Small makers of sensors and coils fill their housings with two-part epoxy, weighed and stirred by hand. Filler settles, bubbles get in, and a wrong ratio shows only after curing. We need a two-part glue dispensing machine to stand beside one hand-loaded workplace. A line's own technicians set and service it, and it moves between lines. Each type of part gets its own holder.

The warm resin (1.6 g/mL, about 1 Pa·s at 60 °C) carries abrasive filler; the hardener (1.0 g/mL) is thin. Both must stay free of air. Mixed glue sets in about 15 minutes, so what it touches must be cleaned between runs without throwing parts away. This is a mid-priced machine. The maker has a general engineering shop and regular suppliers of castings, mouldings, machining, sheet work, finishing, pneumatics and electrical gear.

| Need | Target or limit |
|---|---|
| Volume | 60 a year |
| Shot | 2 to 20 g, adjustable |
| Resin to hardener, by weight | 100:12 to 100:28, any value between |
| Ratio error | 3 % at most |
| Pace | 10 parts a minute, hand-loaded |
| Between refills | 400 shots of 20 g |
| Warm-up, 20 to 60 °C | 2 h |
| First part | 56 x 26 x 23 mm high, open on top |
| Outlet | leans 10 to 25° from plumb; lifts 40 mm clear |
| Work surface | 800 to 900 mm high |
| Whole station | 2.0 x 0.8 m, 1.5 m high |
| Dry mass | 200 kg |
| Supply | 380 V three-phase, 3 kW; air at 0.5 MPa |
| Push of 200 N near the top | no damage, no tipping |
| Emergency stop | cuts motors, heaters and air; glue stops |
| Guarding | no moving part that can injure within reach |

# The design

**What the ratio asks for**

I start with volumes. A 20 g shot at 100:12 holds 17.9 g of resin, or 11.2 mL, and 2.1 mL of hardener. At 100:28 it is 9.8 and 4.4 mL. So the volume ratio must run from 5.2 to 2.2, and the whole shot is about 14 mL.

Gear pumps would run filler through their meshing teeth, and wear would shift the ratio. I choose plungers. Two servo-driven plungers would work: 1,140 N at 22 mm/s is 25 W each. But the ratio would then rest on two drives following each other. One air cylinder pushing both plungers through a hinged beam makes the ratio a matter of lever arms, and costs less.

With equal strokes, the ratio range would need hardener plungers from 9.6 to 14.7 mm across, a set for each recipe. Instead both plungers are 22 mm, and the hardener pump slides along the beam. The resin arm is 254 mm; the hardener arm runs from 46 to 121 mm. That gives 5.5 to 2.1 by volume, or 100:11.3 to 100:29.8 by weight. An M12 screw moves the pump, and a spanner reaches it through a plugged hole in the rear panel.

**Force in the beam**

I allow 30 bar for pushing glue through the hoses, mixer and needle. On 380 mm² that is 1,140 N a plunger, and at the longest hardener arm 1,140 × (0.254 + 0.121) = 428 N m. An 80 mm cylinder at 0.5 MPa gives 2,513 N on a 196 mm arm, so 493 N m. The 15 % left over must cover friction and a return spring.

If only the hardener line blocks at its shortest arm, the same cylinder could put 493 / 0.046 = 10.7 kN on that plunger, about 280 bar. Each pump therefore has a relief valve set to 45 bar at its chamber's highest point, where it also bleeds air.

The cylinder's 24 mm working stroke moves the resin plunger 31.2 mm, or 11.8 mL. A screw under the beam shortens the stroke for smaller shots. The hard case is 2 g at 100:12, where the hardener plunger moves only 0.56 mm. The roller tracks have 0.04 mm of play, which would be 7 % of that. So the tanks' 2 bar feed lifts each plunger against its track with 76 N, and a spring helps on the hardener side.

The beam is milled from 7075 aluminium. Its rollers are rated at 4.7 kN, against 2,513 N on the single drive roller. Cylinder, pumps and pivot all mount on one 15 mm aluminium wall, so the working forces stay out of the cabinet.

**Surviving the filler**

The resin plunger is steel with a silicon carbide jacket, lapped to a silicon carbide sleeve; both are bought. The hardener carries no filler, so a hardened 420 plunger runs in a PTFE sleeve. The pump bodies are 60 mm square 304 bar, bored and tapped. A ported plug in a hardened liner, turned 90° by an air actuator, joins each chamber to its inlet or its outlet.

**Tanks and where they stand**

Each tank is 140 mm across in 2 mm 304 tube with a spun bottom. Between the level switches there are about 376 mm, or 5.4 L: about 480 shots of 20 g. Tank, lid and stirrer motor stand 745 mm tall. On the 815 mm cabinet they would reach 1,560 mm, over the limit, so they stand on an end shelf at 616 mm and reach 1,361 mm.

A push of 200 N on a gearmotor acts 1.32 m up, which makes 264 N m. On its castors alone, 330 mm apart, the cabinet's 145 kg would hold only 235 N m crosswise, and no more towards the table once the overhanging tanks are full. So two 40 x 12 mm steel bars are welded across under the frame, with screw feet 560 mm apart, and a shorter bar carries a fifth foot under the tanks. The feet hold about 400 N m crosswise and 500 N m towards the table. They are wound up to roll the cabinet.

An anchor stirrer at about 50 rpm keeps the filler up. Its 40 W gearmotor gives 5.5 N m; the torque in cold resin has to be measured. A vacuum pump fills and degasses the tanks. A 150 W mat warms 11 kg of resin by 40 K in about an hour (11 × 1.2 kJ × 40 / 150 W), before losses.

**Mixing and aiming**

A static mixer is simple, but it is thrown away once glue sets in it. I use a fluted rotor in an acetal cone, driven at 3,000 rpm. The narrowest gap at each disc rim lies between 1.2 and 2.8 mm. At 1 Pa·s the rims and top face drag with about 0.06 N m, and the 100 W servo gives 0.32. At 45 bar the cone's thinnest wall, 3 mm at 18 mm radius, carries about 27 MPa; acetal at 60 °C yields at about 40.

Two air-opened, spring-shut needles keep the streams apart until the chamber. Solvent and then air flush it; one hexagon nut frees the cone. The chamber holds about 16 mL of mixed glue, which each flush wastes.

One fill point needs no gantry. The head rides a 50 mm air slide on a post and tilts from 5 to 30°. At 13° its tip stands 3 mm above the first part's rim. At 3 bar the slide pushes with 72 N, against about 26 N of head weight.

**Making sixty a year**

Sixty machines don't repay moulds or dies. The frame is mostly sawn 20 x 20 x 1.5 mm tube, welded with laser-cut plates. Panels are cut and, where they need stiffness, folded. The pump wall is laser-cut from plate; the other metering plates come from flat bar, which leaves drilling and some pockets. Round wet and running pieces are turned, and those that move in seals are ground. Cylinders, valves, rails, motors and controls are bought.

**Hoses, cables, assembly**

Controls and the vacuum pump fill the left bay, the metering pumps the right. Most lines between them pass through a 150 x 30 mm opening in the partition and on under the pump wall. The lagged resin hose has its own grommet and its own eye in the hose clamp, and every line to the head has a loop for its lift and tilt.

The frame is welded and coated first. The metering unit is built on a bench and lowered in, then come controls and panels, tanks, lids with their stirrers, table and head. The foot under the tanks goes in after the end panel, which slides in over its arm. For service the clear front tips out by a notch, and a pin through the head's weep hole holds the mixer shaft while the rotor is unscrewed.

**Check against the brief**

- Volume: met; no piece needs more tooling of its own than a mandrel or a drilling jig.
- Shot: 20 g met, with 21 g at 100:12. The 2 g end is to be tested.
- Ratio range: met, 100:11.3 to 100:29.8.
- Ratio error: to be tested, first at 2 g. The resin plunger has no spring and depends on the feed pressure.
- Pace: to be tested. The 2.4 mm needle bore takes about 12 bar at 10 mL/s, so a full shot lasts 1.4 s. With the slide and valves that is about 2.3 s, leaving 3.7 s for loading.
- Refill: met, about 480 shots.
- Warm-up: to be tested; losses come on top of the hour.
- First part: met; its nest takes it only one way round.
- Outlet: met, 5 to 30° and 50 mm along the slide, which lifts the tip 45 mm at 25°. The tip shifts as the head tilts, so another angle needs another holder.
- Work surface: met, 845 mm.
- Station: met, 1.72 x 0.71 x 1.36 m.
- Mass: about 177 kg estimated without hoses, cables and the missing tie and guards, to be weighed.
- Supply: met for power; the loads add up to about 1.3 kVA. The air side is to be tested: at 30 bar the return spring takes 19 of the beam's spare 65 N m, and if friction takes more than the other 46, the cylinder needs a larger bore.
- Push: missed at the table. The cabinet stands, with about 400 N m against 264. The table and head weigh only 25 kg and would tip under a push at the head: 200 N at 1.25 m make 250 N m, and their weight holds 75 along the table's 600 mm, but only about 45 across its 400 mm, towards the cabinet. So before release the table must be bolted to the cabinet, and until then tied back where people lean on it. Still to be worked out is a tie that carries the rest, up to 205 N m, across the 270 mm gap, past the hoses and into a shelf frame of 20 mm tube. Tank strength under the push on a gearmotor is to be tested.
- Emergency stop: met for motors, heaters and air supply; the tanks, the solvent pot and one end of the head slide stay charged behind check valves. The needles spring shut once the line is under 40 bar by as much as seal friction takes, and how much glue still runs out is to be tested.
- Guarding: missed. The pump bay is closed and interlocked. The stirrer couplings would turn in the open, so a sleeve of 50 mm tube, welded to each lid, covers them; their set screws and key pass through 8 mm holes. But the dispensing needle can prick a finger as it comes down. I keep the part open for hand loading, so before release screens and a light curtain that halts the slide must guard the needle. Still to be worked out are the curtain's distance from the needle, its safety circuit, and screens that clear the moving hose loops. Whether the slide halts before a hand gets from the curtain to the needle is to be tested.
- Cleaning: no part is thrown away; the flush is to be tested.
- Free of air: to be tested. The tanks are degassed and the pumps bled, but 2 bar of air then presses on both liquids; how long a fill stays good must be known before release.
- Moving between lines: not shown. The cabinet rolls, but the table stands on plain legs and is joined to it by the hoses. Its tie to the cabinet must come with a way to roll or lift both.
- Price: not costed.

The model still has a table that isn't bolted to the cabinet, and it lacks the screens, the light curtain and a way to roll or lift table and cabinet together.

design.py (build123d, millimetres) builds the pieces and their assembly, and ends with product, the parts list, where each made piece names the folder of its shop programs. Part 1 of 5:

FILE: design.py
"""Two-part glue dispensing machine: cabinet with a lever-driven plunger meter, two stirred tanks, and a dynamic mixing head on a table."""

import math
from functools import cache

from build123d import *


# ---------------------------------------------------------------- standard sizes
X, Y, Z = Vector(1, 0, 0), Vector(0, 1, 0), Vector(0, 0, 1)
CUT = Mode.SUBTRACT
G1_8, G1_4, G1_2, G3_4 = 9.728, 13.157, 20.955, 26.441  # ISO 228 pipe threads
PITCH = {3: 0.5, 4: 0.7, 5: 0.8, 6: 1, 8: 1.25, 10: 1.5, 12: 1.75, 16: 1.5, 36: 1.5, 48: 1.5, G1_8: 0.907, G1_4: 1.337, G1_2: 1.814, G3_4: 1.814}
FINE = 1  # pitch of the M8 and M10 sensor and gland threads
CLEAR = {3: 3.4, 4: 4.5, 5: 5.5, 6: 6.6, 8: 9, 10: 11, 12: 13.5}
CAP_HEAD = {3: 5.5, 4: 7, 5: 8.5, 6: 10, 8: 13, 10: 16, 12: 18}
NUT = {4: (7, 3.2), 6: (10, 5.2), 12: (18, 10.8)}  # across flats, height
CLINCH = {4: (5.4, 7.9), 5: (6.4, 8.7)}  # self-clinching nuts: hole, body
SINK_D, SINK_H = 8.96, 2.48  # head of ISO 10642 M4
EDGE, LEAD, SEAL_LEAD = 0.4, 30, 0.8  # lead-in on ends, shoulders and bores; its angle in milled bores; its size where a pump's O-ring enters
PRESS, SLIP = 0.02, 0.02  # interference of a bush, seat or bearing in its bore; play of a pin or shaft that is pushed in by hand

# ---------------------------------------------------------------- cabinet
LENGTH, DEPTH, HEIGHT = 800, 440, 720
BASE = 95  # underside above the floor
TOP = BASE + HEIGHT
TUBE, JAMB, TUBE_WALL, CAP_T = 20, 25, 1.5, 2
MID_X = 408  # left face of the middle uprights
INNER_L, INNER_D, INNER_H, BAY = LENGTH - 2 * TUBE, DEPTH - 2 * TUBE, HEIGHT - 2 * TUBE, MID_X - TUBE
TUBE_YS = (TUBE / 2, DEPTH - TUBE / 2)
FLOOR_T, PARTITION_T, PANEL_T, COVER_T, WINDOW_T = 3, 2, 1.2, 1.5, 5
PARTITION_X = 423
STRIP_W, STRIP_T = 15, 3  # flat bar for ledges
COVER_STUD_YS = (120, 320)
STUD_IN, LOWER_STUD_ZS, UPPER_STUD_ZS = 15, (140, 450, 560), (650, 780)  # flush studs
STUD_YS = (STUD_IN, DEPTH - STUD_IN)
REAR_SCREW_XS, LEFT_SCREW_ZS, PANEL_PILOT = (60, 400, 740), (140, 455, 770), 3.3
REAR_PANEL_X = (5, 770)
VENT_X = 463
TAPE_W, TAPE_T = 12, 2  # magnetic tape that holds the front window
GUARD_Z, FINGER_NOTCH = 300, (40, 24)  # the front window's interlock, and the notch at its top by which a finger tips it out
WINDOW_IN, TAB_L, TAB_UP, TAB_PITCH = 0.5, 25, 8, 280  # its foot stands behind two tabs on the rail
LEDGE_Y = WINDOW_IN + WINDOW_T + TAPE_T
STUD_FLANGE, HATCH_D = 1, 25  # of the earth and window studs; hole for the ratio screw's spanner
GROMMET_D, GROMMET_BORE = 32, 26  # cable ways
TRUNK_Y, TRUNK_Z, TRUNK_W, TRUNK_H = 300, 117, 150, 30  # cable way under the pump wall
SUCTION_WAYS, HEAD_WAY, HOSE_WAY, TANK_WAYS = ((200, 491), (240, 491)), (220, 560), (150, 560), ((190, 760), (395, 760))  # y, z in the end panels
CASTOR_PLATE, CASTOR_HOLES, CASTOR_T, WHEEL_D, WHEEL_W, WHEEL_TRAIL, FOOT_D, FOOT_OFF = 110, 44, 8, 75, 30, 50, 72, 17
CASTORS = [(x, y) for x in (CASTOR_PLATE / 2, LENGTH - CASTOR_PLATE / 2) for y in (CASTOR_PLATE / 2, DEPTH - CASTOR_PLATE / 2)]
ARM_W, ARM_T, ARM_SPAN, ARM_XS, END_FOOT = 40, 12, 560, (175, 625), (920, 250)  # outriggers, which keep the cabinet from tipping
END_ARM = END_FOOT[0] - ARM_XS[1]
SUPPORTS = [(x, DEPTH / 2 + y) for x in ARM_XS for y in (-ARM_SPAN / 2, ARM_SPAN / 2)] + [END_FOOT]
TOWER_AT, TOWER_BASE_H = (56, 56), 14
TOWER_TIERS = ((50, 41), (46, 43), (41, 42), (35, 45))  # diameter, height

# door
DOOR_X, DOOR_Z, DOOR_W, DOOR_H, DOOR_D, DOOR_T, DOOR_GAP = 216, 462, 348, 644, 12, 1.5, 1
DOOR_FACE = -DOOR_D - DOOR_GAP
SCREEN_Z, SCREEN, SCREEN_CUT = 665, (203, 146), (192, 138)
BUTTON_Z, BUTTON_XS, STOP_X = 555, (151, 203), 269
HINGE_D, HINGE_OFF, HINGE_ZS, DOOR_SWING = 10, 5.3, (240, 680), 161
HINGE_X = DOOR_X - DOOR_W / 2 - HINGE_OFF
CATCH_ATS = ((370, 776), (370, 220))  # one magnet on the head jamb, one on a tab
FINGER_LIP = 90  # the lower flange is left off so far, and fingers reach behind the door from below

# control bay
PLATE_X, PLATE_Z, PLATE_W, PLATE_H, PLATE_T, PLATE_BAR_T = 214, 540, 340, 470, 2, 6
PLATE_Y = DEPTH - TUBE + PLATE_BAR_T
PLATE_SCREWS = [(x, z) for x in (-150, 150) for z in (-227, 227)]
ROW_ZS, DIN_H = (675, 525, 385), 7.5  # 35 x 7.5 top-hat rail, EN 60715
DIN_RAILS = ((PLATE_X, ROW_ZS[0], 320), (PLATE_X, ROW_ZS[1], 320), (143, ROW_ZS[2], 180))  # middle, height, length
DIN_Y = PLATE_Y - DIN_H
GEAR = {  # x, row, width, height, depth
    "breaker": (96, 0, 72, 82, 70), "contactor": (160, 0, 45, 78, 85), "safety": (205, 0, 22.5, 99, 110), "supply": (255, 0, 40, 125, 113),
    "fuses": (298, 0, 31, 60, 55), "servo": (345, 0, 45, 130, 130),
    "plc": (125, 1, 130, 90, 75), "thermo": (220, 1, 55, 90, 75), "ssr": (272, 1, 22.5, 90, 100),
    "inlet": (69, 2, 30, 50, 45), "terminals": (125, 2, 80, 50, 45), "starter": (199, 2, 66, 70, 65)}
SSR_PITCH = 28
BOARD_X, BOARD_W, BOARD_H, BOARD_T, BOARD_LIFT = 300, 120, 80, 1.6, 8
BOARD_PLUGS = {"supply": (40, 24), "plc": (0, 24), "valves": (0, -16)}
BOARD_HOLES = [(x, y) for x in (-55, 55) for y in (-35, 35)]
GLAND_AT, AIR_IN_AT, PEDAL_AT, SWITCH_AT, FAN_AT = (340, 180), (270, 180), (120, 180), (200, 700), (120, 560)  # y, z on the left panel
FAN, FAN_HOLES = 80, 71.5
VACUUM_AT, VACUUM_FEET, VACUUM_H, VACUUM_PORTS, VACUUM_VALVE, CATCH_POT = (190, 170), (150, 80), 200, 70, (44, 30, 32), (50, 90)
VALVES, VALVE_PITCH, ISLAND_T, EAR_T = 11, 19, 26, 4
ISLAND_AT, ISLAND_HOLES, FILTER_AT, FEED_AT, EAR_HOLES = (180, 335), 222, (110, 620), (190, 540), 62  # y, z on the partition
AIR_UNIT_HOLES = [(y + u, z) for (y, z), pitch in ((ISLAND_AT, ISLAND_HOLES), (FILTER_AT, EAR_HOLES), (FEED_AT, EAR_HOLES)) for u in (-pitch / 2, pitch / 2)]
EARTH_AT, DOOR_EARTH_AT, PANEL_EARTH_AT, COVER_EARTH_AT, REAR_EARTH_AT = (75, 200), (80, 300), (70, 230), (300, 120), (690, 300)
FLOOR_EARTH_AT, END_EARTH_ATS, TABLE_EARTH_AT = (760, 98), ((110, 220), (290, 690)), (-135, 65)
EARTH_BAR_AT, EARTH_BAR, EARTH_BAR_HOLES, EARTH_WAYS = (765, 168), (10, 110, 12), 96, [9.5 * k for k in range(-4, 5)]  # a screw for each wire
RECIRC_ATS, RECIRC_HOLES, RECIRC_H, SENSOR_X, SENSOR_H = ((690, 135), (690, 200)), 36, 44, 49, 55
RECIRC_PORTS = ((-28, -10), (-28, 10), (28, -10), (28, 10))  # in, return, out, and from the relief valve into the return

# ---------------------------------------------------------------- metering unit
WALL_X, WALL_T, WALL_Y, WALL_Z = 480, 15, (30, 410), (135, 783.5)
LEG_W, LEG_T, LEG_SCREW_ZS, LEG_TIE_Z, LEG_SINK, LEG_SINK_D = 40, 20, (170, 750), 700, 9, 14
LEG_X = WALL_X - WALL_T - LEG_W / 2
CHEEK_W, CHEEK_T, CHEEK_Z, CHEEK_YS = 120, 40, (307, 627), (50, 390)
CHEEK_SCREW_ZS, CHEEK_POCKET, CHEEK_SKIN = (335, 600), (30, 108), 10
PUMP_X, A_Y, B_Y, PUMP_TOP, PUMP, PUMP_H = 570, 132, 308, 516, 60, 196
PLUNGER_D, PLUNGER_INS = 22, (62, 70)  # how deep the resin and the hardener plunger stand at half stroke
BEAM_Z, BEAM_H, BEAM_X, BEAM_Y, BEAM_PLATE_T = 660, 40, (484, 597), (72, 404), 4
PIVOT_Y, PIVOT_D, PIVOT_PLAY, PIVOT_LOCK_X, LUG_X, LUG_R = 386, 12, 0.03, 584, (508, 572), 16  # f7 pin
PIVOT_BUSH, BUSH_FLANGE = (18, 20), (24, 3)  # ISO 2795 flanged bushes, on which the fork bears
DRIVE_X, DRIVE_Y, DRIVE_STROKE = 544, 190, 24  # the beam is level at half stroke
# At 0.5 MPa the cylinder gives 490 N m; 30 bar on both plungers takes 340 to 430. A relief valve holds each pump to 45 bar, also if only its side is blocked.
DRIVE_ARM = PIVOT_Y - DRIVE_Y  # a full stroke moves the resin plunger 31.2 mm, which is 11.8 mL
SWING = math.asin(DRIVE_STROKE / 2 / DRIVE_ARM)  # 3.5 degrees each way
STOP_Y, STOP_W, STOP_Z, STOP_STEP = 205, 60, (447, 537), 30
# The hardener pump slides from the stop block to the pivot cheek, and meets each before its rollers reach the end of their track.
RATIO_RANGE = (STOP_Y + (STOP_W + PUMP) / 2 - B_Y, CHEEK_YS[1] - (CHEEK_T + PUMP) / 2 - B_Y)  # volume ratio 2.1 to 5.5, which spans 100:28 to 100:12 by weight; trimmed by weighing shots
PIN_D, ROLLER_D, ROLLER_W, ROLLER_OFF, TRACK_H, WINDOW_W, EYE_END = 8, 24, 15, 11.6, 24.04, 23, 11  # needle track rollers NATR 8
# The beam carries the drive's roller, and the eye on the rod has a level slot for it, so that the rod is pushed only along its axis.
EYE_D, EYE_DOWN, EYE_SLOT, EYE_WINDOW, DRIVE_PIN_L = 42, 18, (27, 24.1), (16, 58), 80
TRACKS = ((A_Y, A_Y), (B_Y + RATIO_RANGE[0], B_Y + RATIO_RANGE[1]))  # first and last y of each plunger's pin
TRACK_DEPTH, WINDOW_DEPTH = BEAM_X[1] - PUMP_X + ROLLER_OFF + ROLLER_W + 0.4, 35
# The tanks' 2 bar lift each plunger against its track with 76 N; a spring adds 110 to 160 N on the hardener's, whose short stroke can spare no play.
RETURN_SPRING, RETURN_WASHER, RETURN_RING = (3, 30, 92, 130), (22.2, 35, 2), (21, 1.3)  # spring: wire, outside, fitted, free; groove of DIN 471
BEAM_SCREW_YS = (168, 240, 362)
CYLINDER, CYLINDER_Z, CYLINDER_H, ROD_OUT = 98, 702, 80, 8 + DRIVE_STROKE / 2  # 80 mm bore
CYLINDER_HOLES = [(y, z) for y in (-30, 30) for z in (15, 65)]
CYLINDER_PORTS, ACCESS_D = ((-5, 22), (-5, 58)), 20  # its screws come out through the partition
HOOD_L, HOOD_W, HOOD_H, HOOD_SIDE, HOOD_T, HOOD_SLOT = 124, 170, 102, 87, 1.5, (10, 90)
STOP_HOLES = [(y, z) for y in (-17, 17) for z in (12, 48)]
STOP_TIP_D, STOP_CROWN, PAD_H = 12, 60, 5  # the shot screw's hard tip is crowned, as the pad tilts with the beam
STOP_TIP_Z = BEAM_Z + STOP_CROWN - (BEAM_H / 2 + PAD_H + STOP_CROWN) / math.cos(SWING) - (PIVOT_Y - STOP_Y) * math.tan(SWING)
STOP_TRAVEL = 2 * (PIVOT_Y - STOP_Y) * math.tan(SWING)  # from a shot of 21 to 24 g, by the ratio, down to none
VALVE_DOWN, PLUG_D, PORT_D, TANG = 101, 28, 10, (5, 7)  # T-ported plug
LINER_D, LINER_L, LINER_IN, PLUG_END_D, PLUG_RING_ZS = 34, 44, 3, 26, (12.35, 52.35)  # the plug's thinner end takes its ring past the ports untouched
ACTUATOR_HOLES = ((22, 22), (-22, -22))
SLEEVE_D, SLEEVE_Z, ROD_SEAL, GLAND_RING_Z, HEATER_X = 32, (-48, -28), (PLUNGER_D, 28, 5), -19.35, 17  # the gland clamps the sleeve on its shoulder
HARDENER_SLEEVE_PLAY = 0.25  # PTFE closes in on its plunger under the gland and with warm hardener
# The chamber is wider than the plunger, so the port at its highest point is open all through the stroke: air leaves there, and so does overpressure.
CHAMBER_D, CHAMBER_DOWN, BLEED_D, BLEED_DOWN, RELIEF_TAIL = 25, 81, 5, 49, (16, 18)
FOOT_DOWN, FOOT_H, FOOT_SINK, FOOT_SINK_D = 162, 66, 9, 11  # the pumps are bolted on from the front
CARRIAGE_H, CARRIAGE_L, CARRIAGE_W, CARRIAGE_FLANGE, CARRIAGE_WAY = 30, 77.5, 44, (50.5, 10, 63), 10  # flanged carriage, size 20
FOOT_Z = PUMP_TOP - FOOT_DOWN
FOOT_HOLES = [(y, z) for y in (-20, 20) for z in (-26.5, 26.5)]  # the carriage's 40 x 53
RAIL_Y, RAIL_H, RAIL_SCREW_YS = (226, 379), 17.5, (244, 304, 364)
RAIL_DROPS = (0, -90)  # two rails take the hardener pump's overhang as a couple
RATIO_X, RATIO_BORE, RATIO_AF, WAVE_GAP = WALL_X + CARRIAGE_H + 15, 13, 17, 0.7  # the wave washer takes up the play and keeps the setting
UNION_D, UNION_H, UNION_PORT = 32, 56, 35
WALL_WAYS = ((A_Y, 470), (B_Y, 470), (DRIVE_Y + 69, CYLINDER_Z + CYLINDER_H / 2))  # air tubes

# ---------------------------------------------------------------- shelf and tanks
SHELF_L, SHELF_Z, SHELF_T, GUSSET_H, GUSSET_T = 220, 616, 4, 215, 3
SHELF_RAIL_Z = SHELF_Z - SHELF_T - TUBE / 2
BEARER_W, BEARER_T, SEAT_HOLES = 80, 10, 60
SHELF_DRAINS = ([(50 + 33 * k, 25) for k in range(4)] + [(194, 40 + 18 * k) for k in range(3)]
                + [(194, 212 + 18 * k) for k in range(6)] + [(125 + 30 * k, 415) for k in range(3)])
TANK_X, TANK_YS = LENGTH + SHELF_L / 2, (110, 330)
TANK_D, TANK_T, DOME_Z, COLLAR_H, SHELL_TOP = 140, 2, 68, 4, 538
BOTTOM_T, COLLAR_D = 4, 56  # they bear a push of 200 N on the motor
LID_D, LID_T, LID_BOLT_R, LID_SLOT = 178, 6, 81, 7
LID_Z = SHELL_TOP + LID_T
LID_RING, LID_GROOVE = (142, 2.5), (3.5, 2)
LID_PORT_R, LID_PORT_ANGLES, BACK_ANGLE, LEAD_ANGLE, LEVEL_ZS = 54, (108, 162), 135, 160, (88, 512)
FILL_ANGLE, FILL_D = 110, 14
SAFETY_ANGLE, SAFETY_Z, SAFETY_BOSS = 165, 520, (18, 8)  # each tank's safety valve, above the high level; diameter and height of its G1/8 boss
# The mat's sensor and cut-out sit at its upper edge, which runs dry first, so no part of it passes 60 C by much; foam lags it.
MAT_Z, MAT_ARC, MAT_T, MAT_SENSOR_Z, MAT_SENSOR_H = (108, 330), 124, 7.5, 314, 16
PILLAR_D, PILLAR_H, MOTOR_CIRCLE = 10, 45, 104  # 90 mm gearmotor face
GEARHEAD, GEARHEAD_H, MOTOR_D, MOTOR_H, MOTOR_SHAFT = 90, 70, 88, 80, (15, 22)
MOTOR_Z = LID_Z + LID_T + PILLAR_H
STIR_D, STIR_Z, BLADE_R, BLADE_W, BLADE_T, BLADE_TOP, FLAT = 15, (14, 570), 60, 14, 3, 330, 1
STIR_BEARING, STIR_SPAN, STIR_SUNK, STIR_RING, WASHER_T = (12, 28, 8), 16, 4, (29.4, 1.1), 1.5  # 6001, under a snap ring
STIR_SEAL, STIR_SEAL_ROOM = (STIR_D, 24, 7), 18  # two, back to back: the lower holds the feed pressure, the upper the vacuum
STIR_JOURNAL, STIR_TOP = STIR_BEARING[0] - SLIP, LID_T - STIR_SUNK
STIR_SHOULDER = STIR_TOP - 2 * STIR_BEARING[2] - STIR_SPAN
SET_SCREW_ZS = (19, 36)
COUPLING_TUBE, KEY_HOLE = (50, 1.5, PILLAR_H - 1), 8  # sleeve round the coupling: outside, wall, height
TAP_DOWN, TAP_D, TAP_L = 125, 46, 62  # outlet valve
SOLVENT_AT, SOLVENT_D, SOLVENT_Z = (890, 508), 89, (232, 520)
SOLVENT_PORT_ZS, SOLVENT_PORT, SOLVENT_VALVE = (150, 180), SOLVENT_D / 2 + 12, 30  # solvent out, air in
BRACKET_T, BRACKET_Z, BRACKET_WEB, BRACKET_ARM, BRACKET_HOLES = 3, 412, (132, 190), (148, 117), (20, 97)

# ---------------------------------------------------------------- table and head
TABLE_AT, TABLE_W, TABLE_D, TABLE_H, TABLE_T = (1490, 145), 400, 600, 845, 5
TABLE_LEG, TABLE_RAIL_H, TABLE_WALL = 40, 25, 2
FIXTURE, FIXTURE_HOLES, NEST_X, NEST_DEPTH = (75, 100, 10), 70, -7, 2
NEST = ((0, 56, 22), (-17, 22, 26))  # x, length and width of the work's base and of its wider cup, which seats only one way round
POST_D, POST_IN, POST_FOOT_H, POST_PIVOT, GUIDE_Z = 42, 23, 10, 309, 95
GUIDE_EYES, HOSE_D = ((36, 29), (64, 20)), 20  # stand-off and bore, for the loom and for the lagged resin hose
POST_X = TABLE_AT[0] - TABLE_W / 2 + POST_IN
TILT, TILT_RANGE, TILT_R = 13, (5, 30), 19  # from plumb
POST_FACES = ((TILT_RANGE[0], TILT_R), (sum(TILT_RANGE) / 2, TILT_R - 0.5), (TILT_RANGE[1], TILT_R))  # two stops and a relief between them
# Along the head, from the needle's tip; across it, from the mixer's axis.
TILT_AT, TILT_PLATE, TILT_LUG = (-84, 312), (5, 56, 265, 370), (16, 12)
TILT_HOLES = [(y, z) for y in (-21, 21) for z in (273, 362)]
SLIDE_X, SLIDE_W, SLIDE_Z, SLIDE_ROD, SLIDE_ENDS, SLIDE_END_T, SLIDE_STROKE = (-60, -39), 60, (228, 386), (-50, 16, 10), (161, 432), 12, 50
SLIDE_PORT_ZS, SLIDE_CHECK, SLIDE_SWITCH_Z, SLIDE_LOCK_Z, SERVO_PLUG_ZS = (240, 256), (12, 24), 305, 350, (60, 90)
CARRIER_X, CARRIER_T, CARRIER_W, PACKER_T, CARRIER_HOLES = -38, 6, 52, 8, 14
NOZZLE_D, CONE_Z, NUT_Z, NUT_AF, NUT_H = 3, 87, 155, 55, 15
BODY_D, BODY_Z, BLOCK, BLOCK_Z, BLOCK_H, BLOCK_CHAMFER = 48, 152, 48, 207, 53, 3
FLANGE_T, FLANGE_W, SERVO, SERVO_H = 8, 70, 45, 124
SERVO_CIRCLE, SERVO_PILOT, SERVO_SHAFT, SERVO_EAR, SERVO_ANGLES = 46, 30, (8, 25), 5, (45, 225)  # face of a 40 mm frame servo, with two 4.5 holes
FLANGE_SCREWS = ((19.5, -19.5), (-19.5, 19.5))
SPIGOT_D, SPIGOT_H, SPRING_VENT_Y = SERVO_PILOT - 0.03, 2, 11.5  # the motor plate's bore centres the servo on the air block's spigot
SERVO_Z = BLOCK_Z + BLOCK_H + FLANGE_T
WIRE_Y, WIRE_Z = 42, SERVO_Z + 12  # the head's earth wire
BLOCK_MOUNTS = [(y, z) for y in (-9, 9) for z in (17, 45)]
NEEDLE_Y, NEEDLE_D, NEEDLE_BORE, NEEDLE_LIFT, PISTON_D, PISTON_Z, PISTON_H = 13.5, 4, 6.5, 3, 16, 216, 6
SEAT_D, SEAT_SHANK, SEAT_COLLAR, SEAT_CONE = 3, (5, 5.5), (6.4, 1.5), 1.7  # hardened seats in the chamber's roof
SEAT_Z = BODY_Z + SEAT_SHANK[1] + SEAT_COLLAR[1] - SEAT_CONE
NEEDLE_TIP = (1.5, 3)  # diameter, length of the cone
NEEDLE_IN = NEEDLE_TIP[1] * (SEAT_D - NEEDLE_TIP[0]) / (NEEDLE_D - NEEDLE_TIP[0])  # how far the cone enters its seat
# The spring's 51 N shut a needle against 40 bar on its stem, and hold it shut up to 90; air lifts it with 90 N against 63.
GLAND_D, NEEDLE_SEAL, NEEDLE_SEAL_Z, NEEDLE_SPRING = 17, (NEEDLE_D, 7.2, 3), 194, (1.2, 9, 24, 37)  # spring: wire, outside, fitted, free
GLAND_Z = NEEDLE_SEAL_Z + NEEDLE_SEAL[2]
INLET_Z, INLET_FACE, INLET_RING = 185, 22.5, (9.9, 15.9, 2)  # G1/8 ports for 8 mm studs on bonded seals, ISO 1179
FLUSH_Z, BODY_SCREW_X, BODY_SCREW_SINK, AIR_PORT, BREATHER_Z = 177, 15, 4.5, (-8.5, 215), 242
# Behind the mixer's seal lies a well of barrier oil, in which seepage can't set. It shows at the weep hole, through which a pin also holds the shaft to undo the rotor.
WELL_D, WEEP_D, WEEP_Z, WEEP_ANGLE, TOMMY_D = 8.5, 4, 176, 50, 2.5
MIXER_D, ROTOR_Z, MIXER_BEARING, MIXER_BEARING_Z, MIXER_BUSH, MIXER_SEAL, COUPLING_Z = 6, 108, (6, 13, 5), 228, (6, 10, 10), (6, 12, 4), 236  # 686
ROTOR_FLUTE, MIXER_TANG = (10.4, 9), (3, 5)  # width and root radius; thickness and length
MIXER_SEAT, MIXER_BEARING_TOP = MIXER_BEARING[1] - PRESS / 2, MIXER_BEARING_Z + MIXER_BEARING[2]
MIXER_RUN = MIXER_D - SLIP  # f7 in bush and seal
SHAFT_RING, BORE_RING, RING_WIRE = (5.6, 0.8), (13.6, 0.9), 1.3  # grooves for the snap rings that locate the mixer both ways

# ---------------------------------------------------------------- turned pieces
# Outside and inside, each from z = 0 upward: (diameter, length), or (first diameter, last diameter, length) for a taper.
TANK_BOSS = [(G3_4, 78), (36, 30), (COLLAR_D, COLLAR_H), (35.8, BOTTOM_T)], [(18, 116)]
BOSS_THREADS = (0, 18), (78, 100)
STIR_HOUSING = [(44, 50.5), (33.8, 2.5), (36, 5)], [(STIR_D + 1, 4), (STIR_SEAL[1], STIR_SEAL_ROOM), (STIR_BEARING[1] - PRESS, LID_T - STIR_SHOULDER)]
STIR_SHAFT = [(STIR_D, LID_Z + STIR_SHOULDER - STIR_Z[0] - 2.2), (STIR_D, 13.8, 2.2), (STIR_JOURNAL, STIR_Z[1] - LID_Z - STIR_SHOULDER)], []  # the cone opens the seals' lips
STIR_SPACER = [(27.9, STIR_SPAN)], [(24, STIR_SPAN)]
STIR_COUPLING = [(16.5, 13), (30, 31)], [(STIR_BEARING[0] + 0.02, 25), (MOTOR_SHAFT[0] + 0.03, 19)]
PILLAR = [(6, LID_T), (PILLAR_D, PILLAR_H)], []
PUMP_GLAND = [(31.92, 7.3), (28.8, 2.7), (31.92, 5), (34.2, 4), (36, 9)], [(ROD_SEAL[1], ROD_SEAL[2] + 0.5), (PLUNGER_D + 0.06, -SLEEVE_Z[1] - ROD_SEAL[2] - 0.5)]
RESIN_SLEEVE = [(SLEEVE_D - 0.04, SLEEVE_Z[1] - SLEEVE_Z[0])], [(PLUNGER_D + 0.06, SLEEVE_Z[1] - SLEEVE_Z[0])]
SLEEVE = RESIN_SLEEVE[0], [(PLUNGER_D + HARDENER_SLEEVE_PLAY, SLEEVE_Z[1] - SLEEVE_Z[0])]
RESIN_PLUNGER = [(PLUNGER_D, PLUNGER_INS[0] + BEAM_Z - PUMP_TOP + EYE_END)], []
RETURN_Z = RETURN_SPRING[2] + RETURN_WASHER[2]
PLUNGER = [(PLUNGER_D, PLUNGER_INS[1] + RETURN_Z), RETURN_RING, (PLUNGER_D, BEAM_Z - PUMP_TOP + EYE_END - RETURN_Z - RETURN_RING[1])], []
PLUG = [(31.8, 2.8), (PLUG_D - 0.03, 8.2), (24.8, 2.7), (PLUG_D - 0.03, 32.8), (PLUG_END_D - 0.06, 4.5), (22.8, 2.7), (PLUG_END_D - 0.06, 6.3)], []
LINER = [(LINER_D - 0.03, LINER_L)], [(PLUG_D + 1.2, PLUG_D, 1.5), (PLUG_D, LINER_L - 1.5)]
UNION = [(UNION_D, UNION_H), (18.4, 3), (G1_2, 9)], [(0, 10), (12, UNION_H + 2)]
DRIVE_EYE = [(EYE_D, CYLINDER_Z - ROD_OUT - BEAM_Z + EYE_DOWN), (13.8, 2.5), (16, 13.5)], []
SHOT_SCREW = [(16, 77), (13.8, 3), (36, 12), (16, 30), (16, STOP_TIP_D, 4)], []
RATIO_SCREW = [(12, 116), (9.5, 3.5), (RATIO_BORE - 0.05, CHEEK_SKIN + 0.5), (RATIO_AF * 2 / math.sqrt(3), 8)], []
POST = [(POST_D, POST_PIVOT + POST_D / 2)], []
FLUID_BODY = ([(35.9, 1.8), (33.6, 2.1), (35.9, 4.6), (48, 8.5), (45, 3), (BODY_D, BLOCK_Z - BODY_Z - 20)],
              [(MIXER_SEAL[1] - 0.1, MIXER_SEAL[2]), (6.3, 1.6), (6.3, WELL_D, 0.4), (WELL_D, 39), MIXER_BUSH[1:]])
SEAT = [(SEAT_SHANK[0] + PRESS, SEAT_SHANK[1]), SEAT_COLLAR], []
NEEDLE = [(NEEDLE_TIP[0], NEEDLE_D, NEEDLE_TIP[1]), (NEEDLE_D, PISTON_Z - SEAT_Z + NEEDLE_IN - NEEDLE_TIP[1]), (15.9, 2), (13.6, 2), (15.9, 2)], []
NEEDLE_GLAND = [(NEEDLE_SEAL[1] - 0.1, 3), (10, 5.2), (8.5, 1.8), (GLAND_D - 0.05, 2), (GLAND_D - 2.4, 2), (GLAND_D - 0.05, 2)], [(NEEDLE_D + 0.06, 13), (NEEDLE_SEAL[1] - 0.1, NEEDLE_SEAL[2])]
MIXER_SHAFT = [(5, 8.5), (3.8, 2), (MIXER_RUN, 76.7), SHAFT_RING, (MIXER_D, MIXER_BEARING[2]), SHAFT_RING, (MIXER_RUN, 7.2)], []
MIXER_COUPLING = [(14, 24)], [(0, 6.5), (SERVO_SHAFT[0] + 0.03, 17.5)]
ROTOR = [(13, 10), (11, 3), (17, 3.5), (11, 3), (20.5, 3.5), (11, 3), (24, 3.5), (11, 3), (27.5, 3.5), (11, 3), (31, 3.5)], []
# The nut holds the cone by a taper, which draws its rim in against the pressure
CONE = [(21, 43, NUT_Z - CONE_Z - 1), (43, 1.6), (43, 46, 3), (46, 1.9)], [(5, 17), (5, 16, 2), (16, 35, 45), (36, 9.5)]
CHAMBER_NUT = [(NUT_AF * 2 / math.sqrt(3), NUT_H)], [(43.4, 1), (43.4, 46.4, 3), (48.4, 2), (48, 9)]


# ---------------------------------------------------------------- features
def place(origin, z=Z, x=None):
    return Location(Plane(origin, x_dir=x, z_dir=z))


def polar(r, angle, z=0):
    return Vector(r * math.cos(math.radians(angle)), r * math.sin(math.radians(angle)), z)


def square(pitch, other=None):
    return [(i * pitch / 2, j * (other or pitch) / 2) for i in (-1, 1) for j in (-1, 1)]


def both(size):
    return -size / 2, size / 2


def block(x, y, z, mode=Mode.ADD):
    """A box between two values on each axis."""
    with Locations((sum(x) / 2, sum(y) / 2, sum(z) / 2)):
        Box(abs(x[1] - x[0]), abs(y[1] - y[0]), abs(z[1] - z[0]), mode=mode)


def rod(d, length, start=(0, 0, 0), way=Z, mode=Mode.ADD):
    with Locations(place(start, way)):
        Cylinder(d / 2, length, align=(Align.CENTER, Align.CENTER, Align.MIN), mode=mode)


def hole(d, depth, start=(0, 0, 0), way=Z):
    rod(d, depth, start, way, CUT)


def drilled(d, depth, start, way):
    """A blind hole with the drill's point."""
    hole(d, depth, start, way)
    with Locations(place(Vector(start) + way * depth, way)):
        Cone(d / 2, 0, 0.3 * d, align=(Align.CENTER, Align.CENTER, Align.MIN), mode=CUT)


def lead_in(d, start, way, size=EDGE):
    """The cone at the mouth of a milled bore."""
    with Locations(place(start, way)):
        Cone(d / 2 + size, d / 2, size / math.tan(math.radians(LEAD)), align=(Align.CENTER, Align.CENTER, Align.MIN), mode=CUT)


def tap_drill(d, pitch=None):
    return round((d - (pitch or PITCH[d])) * 10) / 10


def tapped(d, depth, start, way, pitch=None):
    """A blind thread, drilled three pitches deeper."""
    hole(d, depth, start, way)
    hole(tap_drill(d, pitch), depth + 3 * (pitch or PITCH[d]), start, way)


def countersunk(start, way, depth):
    hole(CLEAR[4], depth, start, way)
    with Locations(place(start, way)):
        Cone(SINK_D / 2, 2, SINK_H, align=(Align.CENTER, Align.CENTER, Align.MIN), mode=CUT)


def pocket(plane, width, height, radius, depth, mode=CUT):
    with BuildSketch(plane) as outline:
        RectangleRounded(width, height, radius)
    extrude(outline.sketch, depth, mode=mode)


def hexagon(flats, height, z=0, rotation=30):
    with BuildSketch(Plane.XY.offset(z)) as outline:
        RegularPolygon(flats / 2, 6, major_radius=False, rotation=rotation)
    extrude(outline.sketch, height)


def circles(d, points):
    with Locations(*points):
        Circle(d / 2, mode=CUT)


def span(turned):
    return sum(step[-1] for step in turned[0])


def contour(steps, inside=False):
    """(radius, z) along a stack of diameters. Ends and shoulders get a lead-in; the flanks of grooves stay square."""
    z, points, sign = 0, [], -1 if inside else 1
    ends = [(s[0], s[-2]) for s in steps]
    groove = [0 < k < len(steps) - 1 and steps[k][-1] <= 3 and sign * ends[k - 1][1] > sign * ends[k][0] < sign * ends[k + 1][0] for k in range(len(steps))]
    for k, (first, last) in enumerate(ends):
        for d, at, way, j in ((first, z, 1, k - 1), (last, z + steps[k][-1], -1, k + 1)):
            proud = not 0 <= j < len(steps) or sign * (d - ends[j][way > 0]) > 2.4 * EDGE and not groove[j] and ends[j][0] > 0
            lead = [(d / 2 - sign * EDGE, at), (d / 2, at + way * EDGE)][::way] if proud and d and first == last else [(d / 2, at)]
            points += [p for p in lead if not points or math.dist(p, points[-1]) > 1e-6]
        z += steps[k][-1]
    return points


def turn(turned, mode=Mode.ADD):
    outside, inside = turned
    with BuildSketch(Plane.XZ) as half:
        Polygon(*contour(outside), *(contour(inside, True) or [(0, 0), (0, span(turned))])[::-1], align=None)
    revolve(half.sketch, Axis.Z, mode=mode)


def tube(width, height, length, wall=TUBE_WALL):
    with BuildSketch() as section:
        RectangleRounded(width, height, wall)
        Rectangle(width - 2 * wall, height - 2 * wall, mode=CUT)
    extrude(section.sketch, length)


def coil(wire, outside, fitted):
    with BuildPart() as spring:
        rod(outside, fitted)
        hole(outside - 2 * wire, fitted)
    return spring.part


def flange(start, end, height, t):
    """A leg folded up at the edge from start to end of a sheet on z = 0, to the right of that edge; inside radius t."""
    along = Vector(end) - Vector(start)
    with BuildSketch(Plane(start, x_dir=along.cross(Z), z_dir=-along)) as section:
        with Locations((0, 2 * t)):
            Circle(2 * t)
            Circle(t, mode=CUT)
        Rectangle(2 * t, 2 * t, align=Align.MIN, mode=Mode.INTERSECT)
        with Locations((t, 2 * t)):
            Rectangle(t, height - 2 * t, align=Align.MIN)
    extrude(section.sketch, -along.length)


# ---------------------------------------------------------------- frame
def make_left_upright():
    with BuildPart() as upright:
        tube(TUBE, TUBE, HEIGHT - CAP_T)
        for z in LEFT_SCREW_ZS:
            hole(PANEL_PILOT, TUBE / 2, (-TUBE / 2, 0, z - BASE), X)
    return upright.part


def make_right_upright():
    with BuildPart() as upright:
        tube(TUBE, TUBE, HEIGHT - CAP_T)
        for z in LOWER_STUD_ZS + UPPER_STUD_ZS:
            hole(CLEAR[4], TUBE, (-TUBE / 2, STUD_IN - TUBE / 2, z - BASE), X)
    return upright.part


def make_tube_cap():
    with BuildPart() as cap:
        with BuildSketch():
            RectangleRounded(TUBE, TUBE, TUBE_WALL)
        extrude(amount=CAP_T)
    return cap.part


def make_front_rail():
    with BuildPart() as rail:
        tube(TUBE, TUBE, INNER_L)
    return rail.part


def make_rear_rail():
    with BuildPart() as rail:
        tube(TUBE, TUBE, INNER_L)
        for x in REAR_SCREW_XS:
            hole(PANEL_PILOT, TUBE / 2, (TUBE / 2, 0, x - TUBE), -X)
        hole(CLEAR[8], TUBE, (0, -TUBE / 2, VENT_X - TUBE), Y)
    return rail.part


def make_cross_rail():
    with BuildPart() as rail:
        tube(TUBE, TUBE, INNER_D)
    return rail.part


def make_middle_upright():
    with BuildPart() as upright:
        tube(TUBE, TUBE, INNER_H)
    return upright.part


def make_shelf_rail():
    with BuildPart() as rail:
        tube(TUBE, TUBE, SHELF_L - CAP_T)
    return rail.part


def jamb(length):
    with BuildPart() as mitred:
        tube(JAMB, JAMB, length)
        with BuildSketch(Plane.XZ):
            Polygon((-JAMB / 2, 0), (JAMB / 2, JAMB), (JAMB / 2, length - JAMB), (-JAMB / 2, length), align=None)
        extrude(amount=JAMB, both=True, mode=Mode.INTERSECT)
    return mitred.part


def make_side_jamb():
    return jamb(INNER_H)


def make_head_jamb():
    return jamb(BAY)


def make_top_ledge():
    with BuildPart() as ledge:
        block(both(STRIP_W), both(STRIP_T), (0, INNER_D))
        for y in COVER_STUD_YS:
            hole(CLEAR[4], STRIP_T, (0, -STRIP_T / 2, y - TUBE), Y)
    return ledge.part


def make_window_ledge():
    with BuildPart() as ledge:
        block(both(STRIP_W), both(STRIP_T), (0, INNER_H))
        hole(CLEAR[8], STRIP_T, (0, -STRIP_T / 2, GUARD_Z - BASE - TUBE), Y)
    return ledge.part


def make_frame_tab():
    with BuildPart() as tab:
        block(both(STRIP_W), both(STRIP_T), (0, TAB_L))
    return tab.part


def make_backplate_bar():
    with BuildPart() as bar:
        block(both(STRIP_W), both(PLATE_BAR_T), (0, BAY))
        for x, _ in PLATE_SCREWS[::2]:
            hole(5, PLATE_BAR_T, (0, -PLATE_BAR_T / 2, PLATE_X + x - TUBE), Y)
    return bar.part


def make_floor():
    with BuildPart() as floor:
        with BuildSketch():
            with Locations((LENGTH / 2, DEPTH / 2)):
                Rectangle(INNER_L, INNER_D)
            circles(CLEAR[8], [(x + u, y + v) for x, y in CASTORS for u, v in square(CASTOR_HOLES)] + [(LEG_X, y) for y in CHEEK_YS])
            circles(CLEAR[6], [(VACUUM_AT[0] + u, VACUUM_AT[1] + v) for u, v in square(*VACUUM_FEET)])
            circles(CLEAR[5], [(x + u, y) for x, y in RECIRC_ATS for u in both(RECIRC_HOLES)] + [(EARTH_BAR_AT[0], EARTH_BAR_AT[1] + v) for v in both(EARTH_BAR_HOLES)])
        extrude(amount=FLOOR_T)
    return floor.part


def make_outrigger():
    with BuildPart() as arm:
        block(both(ARM_W), both(ARM_SPAN + ARM_W), (0, ARM_T))
        for y in both(ARM_SPAN):
            hole(12, ARM_T, (0, y, 0))
    return arm.part


def make_end_outrigger():
    with BuildPart() as arm:
        block((0, END_ARM), both(ARM_W), (0, ARM_T))
        hole(12, ARM_T, (END_ARM - ARM_W / 2, 0, 0))
    return arm.part


def make_partition():
    with BuildPart() as partition:
        with BuildSketch():
            with Locations((TUBE, BASE + FLOOR_T)):
                Rectangle(INNER_D, HEIGHT - TUBE - FLOOR_T, align=Align.MIN)
            with Locations((TRUNK_Y, TRUNK_Z)):
                RectangleRounded(TRUNK_W, TRUNK_H, 6, mode=CUT)
            circles(GROMMET_D, WALL_WAYS)
            circles(CLEAR[6], [(y, LEG_TIE_Z) for y in CHEEK_YS])
            circles(CLINCH[5][0], AIR_UNIT_HOLES)
            circles(ACCESS_D, [(DRIVE_Y + y, CYLINDER_Z + z) for y, z in CYLINDER_HOLES])
            circles(6, [EARTH_AT])
        extrude(amount=PARTITION_T)
    return partition.part


def make_gusset():
    with BuildPart() as gusset:
        with BuildSketch():
            Polygon((0, 0), (0, -GUSSET_H), (3, -GUSSET_H), (SHELF_L - CAP_T, -3), (SHELF_L - CAP_T, 0), align=None)
        extrude(amount=GUSSET_T)
    return gusset.part


def make_tank_bearer():
    with BuildPart() as bearer:
        with BuildSketch():
            Rectangle(SHELF_L - 2 * TUBE, BEARER_W)
            circles(36.5, [(0, 0)])
            circles(6, square(SEAT_HOLES))
        extrude(amount=BEARER_T)
    return bearer.part


def make_shelf():
    with BuildPart() as shelf:
        with BuildSketch():
            Rectangle(SHELF_L, DEPTH, align=Align.MIN)
            circles(36.5, [(SHELF_L / 2, y) for y in TANK_YS])
            circles(CLEAR[6], [(SHELF_L / 2 + u, y + v) for y in TANK_YS for u, v in square(SEAT_HOLES)])
            circles(4, SHELF_DRAINS)
        extrude(amount=SHELF_T)
    return shelf.part


# ---------------------------------------------------------------- panels
def make_lower_end_panel():
    with BuildPart() as panel:
        with BuildSketch():
            with Locations((GUSSET_T + 0.5, BASE + 0.5)):
                Rectangle(DEPTH - 2 * GUSSET_T - 1, SHELF_RAIL_Z - TUBE / 2 - 1 - BASE, align=Align.MIN)
            circles(4, [(y, z) for y in STUD_YS for z in LOWER_STUD_ZS])
            circles(GROMMET_D, [*SUCTION_WAYS, HEAD_WAY, HOSE_WAY])
        extrude(amount=PANEL_T)
    return panel.part


def make_upper_end_panel():
    with BuildPart() as panel:
        with BuildSketch():
            with Locations((0, SHELF_Z + 0.5)):
                Rectangle(DEPTH, TOP - SHELF_Z - 0.5, align=Align.MIN)
            circles(4, [(y, z) for y in STUD_YS for z in UPPER_STUD_ZS])
            circles(GROMMET_D, TANK_WAYS)
        extrude(amount=PANEL_T)
    return panel.part


def make_left_panel():
    with BuildPart() as panel:
        with BuildSketch():
            with Locations((2, BASE + 2)):
                Rectangle(DEPTH - 4, HEIGHT - 4, align=Align.MIN)
            circles(CLEAR[4], [(y, z) for y in TUBE_YS for z in LEFT_SCREW_ZS])
            for d, at in ((20.3, GLAND_AT), (16.2, AIR_IN_AT), (16.2, PEDAL_AT), (22.3, SWITCH_AT)):
                circles(d, [at])
            circles(CLEAR[4], [(FAN_AT[0] + u, FAN_AT[1] + v) for u, v in square(FAN_HOLES)])
            with Locations(FAN_AT, (FAN_AT[0], 290)):  # outlet and inlet
                with GridLocations(0, 9, 1, 7):
                    SlotOverall(60, 4, mode=CUT)
        extrude(amount=PANEL_T)
    return panel.part


def make_rear_panel():
    with BuildPart() as panel:
        with BuildSketch():
            with Locations((sum(REAR_PANEL_X) / 2, BASE + HEIGHT / 2)):
                RectangleRounded(REAR_PANEL_X[1] - REAR_PANEL_X[0], HEIGHT - 4, 3)
            circles(CLEAR[4], [(x, z) for x in REAR_SCREW_XS for z in (BASE + TUBE / 2, TOP - TUBE / 2)])
            circles(HATCH_D, [(RATIO_X, FOOT_Z)])
        extrude(amount=PANEL_T)
    return panel.part


def make_top_cover():
    with BuildPart() as cover:
        with BuildSketch():
            with Locations((TUBE + BAY / 2, DEPTH / 2)):
                Rectangle(BAY - 1, INNER_D - 1)
            circles(4, [(x, y) for x in (TUBE + STRIP_W / 2, MID_X - STRIP_W / 2) for y in COVER_STUD_YS])
            circles(22.3, [TOWER_AT])
        extrude(amount=COVER_T)
    return cover.part


def make_top_window():
    with BuildPart() as window:
        with BuildSketch():
            RectangleRounded(LENGTH - MID_X - 2 * TUBE - 1.5, INNER_D - 1.5, 2)
        extrude(amount=WINDOW_T)
    return window.part


def make_front_window():
    with BuildPart() as window:
        with BuildSketch():
            RectangleRounded(LENGTH - MID_X - 2 * TUBE - 1.5, INNER_H - 1.5, 2)
            with Locations((0, (INNER_H - 1.5) / 2)):
                SlotOverall(*FINGER_NOTCH, mode=CUT)
        extrude(amount=WINDOW_T)
    return window.part


DOOR_FLAT = (DOOR_W / 2 - 2 * DOOR_T, DOOR_H / 2 - 2 * DOOR_T)
DOOR_FLANGES = [((s * DOOR_FLAT[0], -s * (DOOR_FLAT[1] - 1)), (s * DOOR_FLAT[0], s * (DOOR_FLAT[1] - 1)), DOOR_D) for s in (1, -1)]
DOOR_FLANGES += [((DOOR_FLAT[0] - 1, DOOR_FLAT[1]), (1 - DOOR_FLAT[0], DOOR_FLAT[1]), DOOR_D), ((FINGER_LIP - DOOR_FLAT[0], -DOOR_FLAT[1]), (DOOR_FLAT[0] - 1, -DOOR_FLAT[1]), DOOR_D)]


def make_door():
    with BuildPart() as door:
        with BuildSketch():
            Rectangle(2 * DOOR_FLAT[0], 2 * DOOR_FLAT[1])
            with Locations((0, SCREEN_Z - DOOR_Z)):
                Rectangle(*SCREEN_CUT, mode=CUT)
            circles(16.2, [(DOOR_X - x, BUTTON_Z - DOOR_Z) for x in BUTTON_XS])
            circles(22.3, [(DOOR_X - STOP_X, BUTTON_Z - DOOR_Z)])
        extrude(amount=DOOR_T)
        for edge in DOOR_FLANGES:
            flange(*edge, DOOR_T)
    return door.part


def make_backplate():
    with BuildPart() as plate:
        with BuildSketch():
            RectangleRounded(PLATE_W, PLATE_H, 4)
            circles(CLEAR[5], PLATE_SCREWS)
            circles(CLINCH[4][0], [(x - PLATE_X + u, z - PLATE_Z) for x, z, length in DIN_RAILS for u in both(length - 30)])
            circles(4.2, [(BOARD_X - PLATE_X + u, ROW_ZS[2] - PLATE_Z + v) for u, v in BOARD_HOLES])
        extrude(amount=PLATE_T)
    return plate.part


def make_driver_board():
    with BuildPart() as board:
        with BuildSketch():
            Rectangle(BOARD_W, BOARD_H)
            circles(3.2, BOARD_HOLES)
        extrude(amount=BOARD_T)
    return board.part


BRACKET_FLANGES = [((BRACKET_WEB[0], 0), (BRACKET_WEB[0], BRACKET_ARM[1]), BRACKET_ARM[0])]
BRACKET_X = LENGTH - TUBE - BRACKET_T


def make_solvent_bracket():
    with BuildPart() as bracket:
        with BuildSketch():
            Rectangle(*BRACKET_WEB, align=Align.MIN)
            circles(CLEAR[4], [(TUBE - STUD_IN, z - BRACKET_Z) for z in LOWER_STUD_ZS[1:]])
        extrude(amount=BRACKET_T)
        flange(*BRACKET_FLANGES[0], BRACKET_T)
        for y in BRACKET_HOLES:
            hole(CLEAR[6], BRACKET_T, (BRACKET_WEB[0] + BRACKET_T, y, SOLVENT_AT[0] - BRACKET_X), X)
    return bracket.part


# ---------------------------------------------------------------- metering unit
def make_pump_wall():
    with BuildPart() as wall:
        with BuildSketch():
            with Locations((WALL_Y[0], WALL_Z[0])):
                Rectangle(WALL_Y[1] - WALL_Y[0], WALL_Z[1] - WALL_Z[0], align=Align.MIN)
            circles(8, [(y, z) for y in CHEEK_YS for z in LEG_SCREW_ZS])
            circles(CLEAR[8], [(y, z) for y in CHEEK_YS for z in CHEEK_SCREW_ZS] + [(STOP_Y + y, STOP_Z[0] + z) for y, z in STOP_HOLES])
            circles(CLEAR[10], [(DRIVE_Y + y, CYLINDER_Z + z) for y, z in CYLINDER_HOLES])
            circles(CLEAR[6], [(A_Y + y, FOOT_Z + z) for y, z in FOOT_HOLES] + [(y, FOOT_Z + drop) for drop in RAIL_DROPS for y in RAIL_SCREW_YS])
            for at, size in zip(WALL_WAYS, ((30, 28), (94, 28), (28, 52))):
                with Locations(at):
                    RectangleRounded(*size, 10, mode=CUT)
        extrude(amount=WALL_T)
    return wall.part


def make_wall_leg():
    foot = BASE + FLOOR_T
    with BuildPart() as leg:
        block(both(LEG_W), both(LEG_T), (0, WALL_Z[1] - foot))
        for z in LEG_SCREW_ZS + CHEEK_SCREW_ZS:
            hole(CLEAR[8], LEG_W, (-LEG_W / 2, 0, z - foot), X)
            hole(LEG_SINK_D, LEG_SINK, (-LEG_W / 2, 0, z - foot), X)
        tapped(6, 14, (-LEG_W / 2, 0, LEG_TIE_Z - foot), X)
        tapped(8, 20, (0, 0, 0), Z)
        tapped(4, 10, (0, 0, WALL_Z[1] - foot), -Z)
    return leg.part


def cheek(side):
    """From the middle of its foot on the wall; side is the way that its closed face looks."""
    high = CHEEK_Z[1] - CHEEK_Z[0]
    block((0, CHEEK_W), both(CHEEK_T), (0, high))
    pocket(Plane((sum(CHEEK_POCKET) / 2, -side * CHEEK_T / 2, high / 2), X, side * Y), CHEEK_POCKET[1] - CHEEK_POCKET[0], high - 24, 11, CHEEK_T - CHEEK_SKIN)
    for z in CHEEK_SCREW_ZS:
        tapped(8, 22, (0, 0, z - CHEEK_Z[0]), X)


def make_front_cheek():
    with BuildPart() as front:
        cheek(-1)
    return front.part


def make_pivot_cheek():
    lug = (LUG_X[0] - WALL_X, LUG_X[1] - WALL_X)
    with BuildPart() as rear:
        block(lug, both(CHEEK_T), (CHEEK_Z[1] - CHEEK_Z[0], BEAM_Z + LUG_R - CHEEK_Z[0]))
        cheek(1)
        fillet([e for e in rear.edges().filter_by(Axis.Y) if abs(e.center().Z - CHEEK_Z[1] + CHEEK_Z[0]) < 0.1 and 0 < e.center().X < CHEEK_W], 8.5)
        hole(PIVOT_BUSH[0], lug[1] - lug[0], (lug[0], PIVOT_Y - CHEEK_YS[1], BEAM_Z - CHEEK_Z[0]), X)
        for x, way in zip(lug, (X, -X)):
            lead_in(PIVOT_BUSH[0], (x, PIVOT_Y - CHEEK_YS[1], BEAM_Z - CHEEK_Z[0]), way)
        block((0, CHEEK_POCKET[0] + 1), (-CHEEK_T / 2, CARRIAGE_WAY - CHEEK_T / 2), [FOOT_Z - CHEEK_Z[0] + z for z in both(CARRIAGE_W + 3)], CUT)
        hole(RATIO_BORE, CHEEK_SKIN, (RATIO_X - WALL_X, CHEEK_T / 2, FOOT_Z - CHEEK_Z[0]), -Y)
    return rear.part

def make_beam():
    """From the pivot's axis, at the wall."""
    x0, x1 = (x - WALL_X for x in BEAM_X)
    with BuildPart() as beam:
        block((x0, x1), [y - PIVOT_Y for y in BEAM_Y], both(BEAM_H))
        pocket(Plane((sum(LUG_X) / 2 - WALL_X, 10, -BEAM_H / 2)), LUG_X[1] - LUG_X[0] + 2 * BUSH_FLANGE[1] + 0.4, 74, 8.5, BEAM_H)  # fork round the lug
        hole(PIVOT_D, x1 - x0, (x0, 0, 0), X)
        lead_in(PIVOT_D, (x1, 0, 0), -X)
        hole(6, BEAM_Y[1] - PIVOT_Y, (PIVOT_LOCK_X - WALL_X, 0, 0), Y)
        for first, last in TRACKS:
            y = (first + last) / 2 - PIVOT_Y
            pocket(Plane((x1, y, 0), Y, -X), last - first + ROLLER_D + 4, TRACK_H, 10.2, TRACK_DEPTH)
            pocket(Plane((PUMP_X - WALL_X, y, -BEAM_H / 2)), WINDOW_W, last - first + PLUNGER_D + 9, 6.5, WINDOW_DEPTH)
        pocket(Plane((DRIVE_X - WALL_X, -DRIVE_ARM, -BEAM_H / 2)), *EYE_WINDOW, 6.5, BEAM_H)
        hole(PIN_D, DRIVE_PIN_L + 0.5, (x1, -DRIVE_ARM, 0), -X)
        hole(PIN_D - 0.3, DRIVE_PIN_L + 2, (x1, -DRIVE_ARM, 0), -X)
        lead_in(PIN_D, (x1, -DRIVE_ARM, 0), -X)
        for y in BEAM_SCREW_YS:
            tapped(4, 9, (x1, y - PIVOT_Y, 0), -X)
        tapped(8, 12, (PUMP_X - WALL_X, STOP_Y - PIVOT_Y, -BEAM_H / 2), Z)
    return beam.part


def make_beam_plate():
    with BuildPart() as plate:
        block([y - PIVOT_Y for y in BEAM_Y], both(BEAM_H), (0, BEAM_PLATE_T))
        for y in BEAM_SCREW_YS:
            countersunk((y - PIVOT_Y, 0, BEAM_PLATE_T), -Z, BEAM_PLATE_T)
    return plate.part


def make_plunger_spring():
    return coil(*RETURN_SPRING[:3])


def make_drive_eye():
    with BuildPart() as eye:
        turn(DRIVE_EYE)
        for side in (-1, 1):
            block((side * ROLLER_W / 2, side * EYE_D), both(EYE_D), (0, DRIVE_EYE[0][0][1]), CUT)
        pocket(Plane((-ROLLER_W / 2, 0, EYE_DOWN), Y, X), *EYE_SLOT, 10.2, ROLLER_W)
    return eye.part


def make_cylinder_packer():
    with BuildPart() as packer:
        with BuildSketch():
            Rectangle(CYLINDER, CYLINDER_H, align=(Align.CENTER, Align.MIN))
            circles(CLEAR[10], CYLINDER_HOLES)
        extrude(amount=DRIVE_X - CYLINDER / 2 - WALL_X)
    return packer.part


HOOD_FLAT = (HOOD_L - 2 * HOOD_T, HOOD_W / 2 - 2 * HOOD_T)
HOOD_FLANGES = [((HOOD_FLAT[0], 1 - HOOD_FLAT[1]), (HOOD_FLAT[0], HOOD_FLAT[1] - 1), HOOD_H),
                ((3, -HOOD_FLAT[1]), (HOOD_FLAT[0] - 1, -HOOD_FLAT[1]), HOOD_SIDE), ((HOOD_FLAT[0] - 1, HOOD_FLAT[1]), (3, HOOD_FLAT[1]), HOOD_SIDE)]


def make_hood():
    """Upside down, from the middle of the wall's face."""
    with BuildPart() as hood:
        with BuildSketch():
            Rectangle(WALL_T + LEG_W - 1, WALL_Y[1] - WALL_Y[0], align=(Align.MAX, Align.CENTER))
            Rectangle(HOOD_FLAT[0], 2 * HOOD_FLAT[1], align=(Align.MIN, Align.CENTER))
            circles(CLEAR[4], [(LEG_X - WALL_X, y - DEPTH / 2) for y in CHEEK_YS])
        extrude(amount=HOOD_T)
        for edge in HOOD_FLANGES:
            flange(*edge, HOOD_T)
        block((0, HOOD_L), both(HOOD_SLOT[0]), (0, HOOD_SLOT[1]), CUT)
    return hood.part


def make_stop_block():
    high = STOP_Z[1] - STOP_Z[0]
    with BuildPart() as stop:
        block((0, CHEEK_W), both(STOP_W), (0, high))
        block((0, CHEEK_W - STOP_W), both(STOP_W), (high - STOP_STEP, high), CUT)
        for y, z in STOP_HOLES:
            tapped(8, 20, (0, y, z), X)
        tapped(16, 44, (PUMP_X - WALL_X, 0, high), -Z)
    return stop.part


def make_shot_screw():
    with BuildPart() as screw:
        turn(SHOT_SCREW)
        with BuildSketch(Plane.XZ) as waste:
            with Locations((0, span(SHOT_SCREW))):
                Rectangle(STOP_TIP_D, 4, align=(Align.MIN, Align.CENTER))
            circles(2 * STOP_CROWN, [(0, span(SHOT_SCREW) - STOP_CROWN)])
        revolve(waste.sketch, Axis.Z, mode=CUT)
    return screw.part


def make_ratio_screw():
    with BuildPart() as screw:
        hexagon(RATIO_AF, span(RATIO_SCREW), rotation=0)
        turn(RATIO_SCREW, Mode.INTERSECT)
    return screw.part


def make_pump_foot():
    thick = PUMP_X - PUMP / 2 - WALL_X
    with BuildPart() as foot:
        block(both(PUMP), both(FOOT_H), (0, thick))
        for at in FOOT_HOLES:
            tapped(6, 13, (*at, 0), Z)
            tapped(6, 13, (*at, thick), -Z)
    return foot.part


def make_pump_saddle():
    thick = PUMP_X - PUMP / 2 - WALL_X - CARRIAGE_H
    with BuildPart() as saddle:
        with BuildSketch():
            with Locations((0, RAIL_DROPS[1] / 2)):
                Rectangle(PUMP, FOOT_H - RAIL_DROPS[1])
            circles(CLEAR[6], [(y, z + drop) for drop in RAIL_DROPS for y, z in FOOT_HOLES])
        extrude(amount=thick)
        hole(12, 24, (PUMP / 2, 0, thick / 2), -X)
        hole(RATIO_BORE, PUMP - 24, (-PUMP / 2, 0, thick / 2), X)
    return saddle.part


def pump_body(side):
    """From the middle of its top; the outlet looks along side * Y."""
    block(both(PUMP), both(PUMP), (-PUMP_H, 0))
    hole(36, 10, way=-Z)
    hole(tap_drill(36), 14, way=-Z)
    hole(SLEEVE_D, -SLEEVE_Z[0], way=-Z)
    lead_in(SLEEVE_D, (0, 0, -14), -Z, SEAL_LEAD)
    hole(CHAMBER_D, CHAMBER_DOWN, way=-Z)
    tapped(G1_8, 9, (PUMP / 2, 0, -BLEED_DOWN), -X)
    hole(BLEED_D, PUMP / 2, (PUMP / 2, 0, -BLEED_DOWN), -X)
    hole(PORT_D, PUMP_H, way=-Z)
    tapped(G1_2, 14, (0, 0, -PUMP_H), Z)
    for d, start, end in ((LINER_D, 0, LINER_IN + LINER_L), (PLUG_END_D, LINER_IN + LINER_L, PUMP)):
        hole(d, end, (-PUMP / 2, 0, -VALVE_DOWN), X)
        lead_in(d, (start - PUMP / 2, 0, -VALVE_DOWN), X, SEAL_LEAD)
    hole(G1_4, 11, (0, side * PUMP / 2, -VALVE_DOWN), -side * Y)
    hole(tap_drill(G1_4), PUMP / 2, (0, side * PUMP / 2, -VALVE_DOWN), -side * Y)
    for y, z in ACTUATOR_HOLES:
        tapped(4, 8, (-PUMP / 2, y, z - VALVE_DOWN), X)
    for y, z in FOOT_HOLES:
        hole(CLEAR[6], PUMP, (PUMP / 2, y, z - FOOT_DOWN), -X)
        hole(FOOT_SINK_D, FOOT_SINK, (PUMP / 2, y, z - FOOT_DOWN), -X)


def make_resin_pump_body():
    with BuildPart() as body:
        pump_body(1)
        hole(G1_8, 9, (HEATER_X, PUMP / 2, -FOOT_DOWN), -Y)
        hole(tap_drill(G1_8), 54, (HEATER_X, PUMP / 2, -FOOT_DOWN), -Y)
    return body.part


def make_hardener_pump_body():
    with BuildPart() as body:
        pump_body(-1)
    return body.part


def make_pump_gland():
    with BuildPart() as gland:
        turn(PUMP_GLAND)
        for x in both(28.5):  # for a pin spanner
            drilled(2.5, 4, (x, 0, span(PUMP_GLAND)), -Z)
    return gland.part


def make_resin_sleeve():
    with BuildPart() as sleeve:
        turn(RESIN_SLEEVE)
    return sleeve.part


def make_hardener_sleeve():
    with BuildPart() as sleeve:
        turn(SLEEVE)
    return sleeve.part


def plunger(turned):
    with BuildPart() as plain:
        turn(turned)
        hole(PIN_D, PLUNGER_D, (-PLUNGER_D / 2, 0, span(turned) - EYE_END), X)
    return plain.part


def make_hardener_plunger():
    return plunger(PLUNGER)
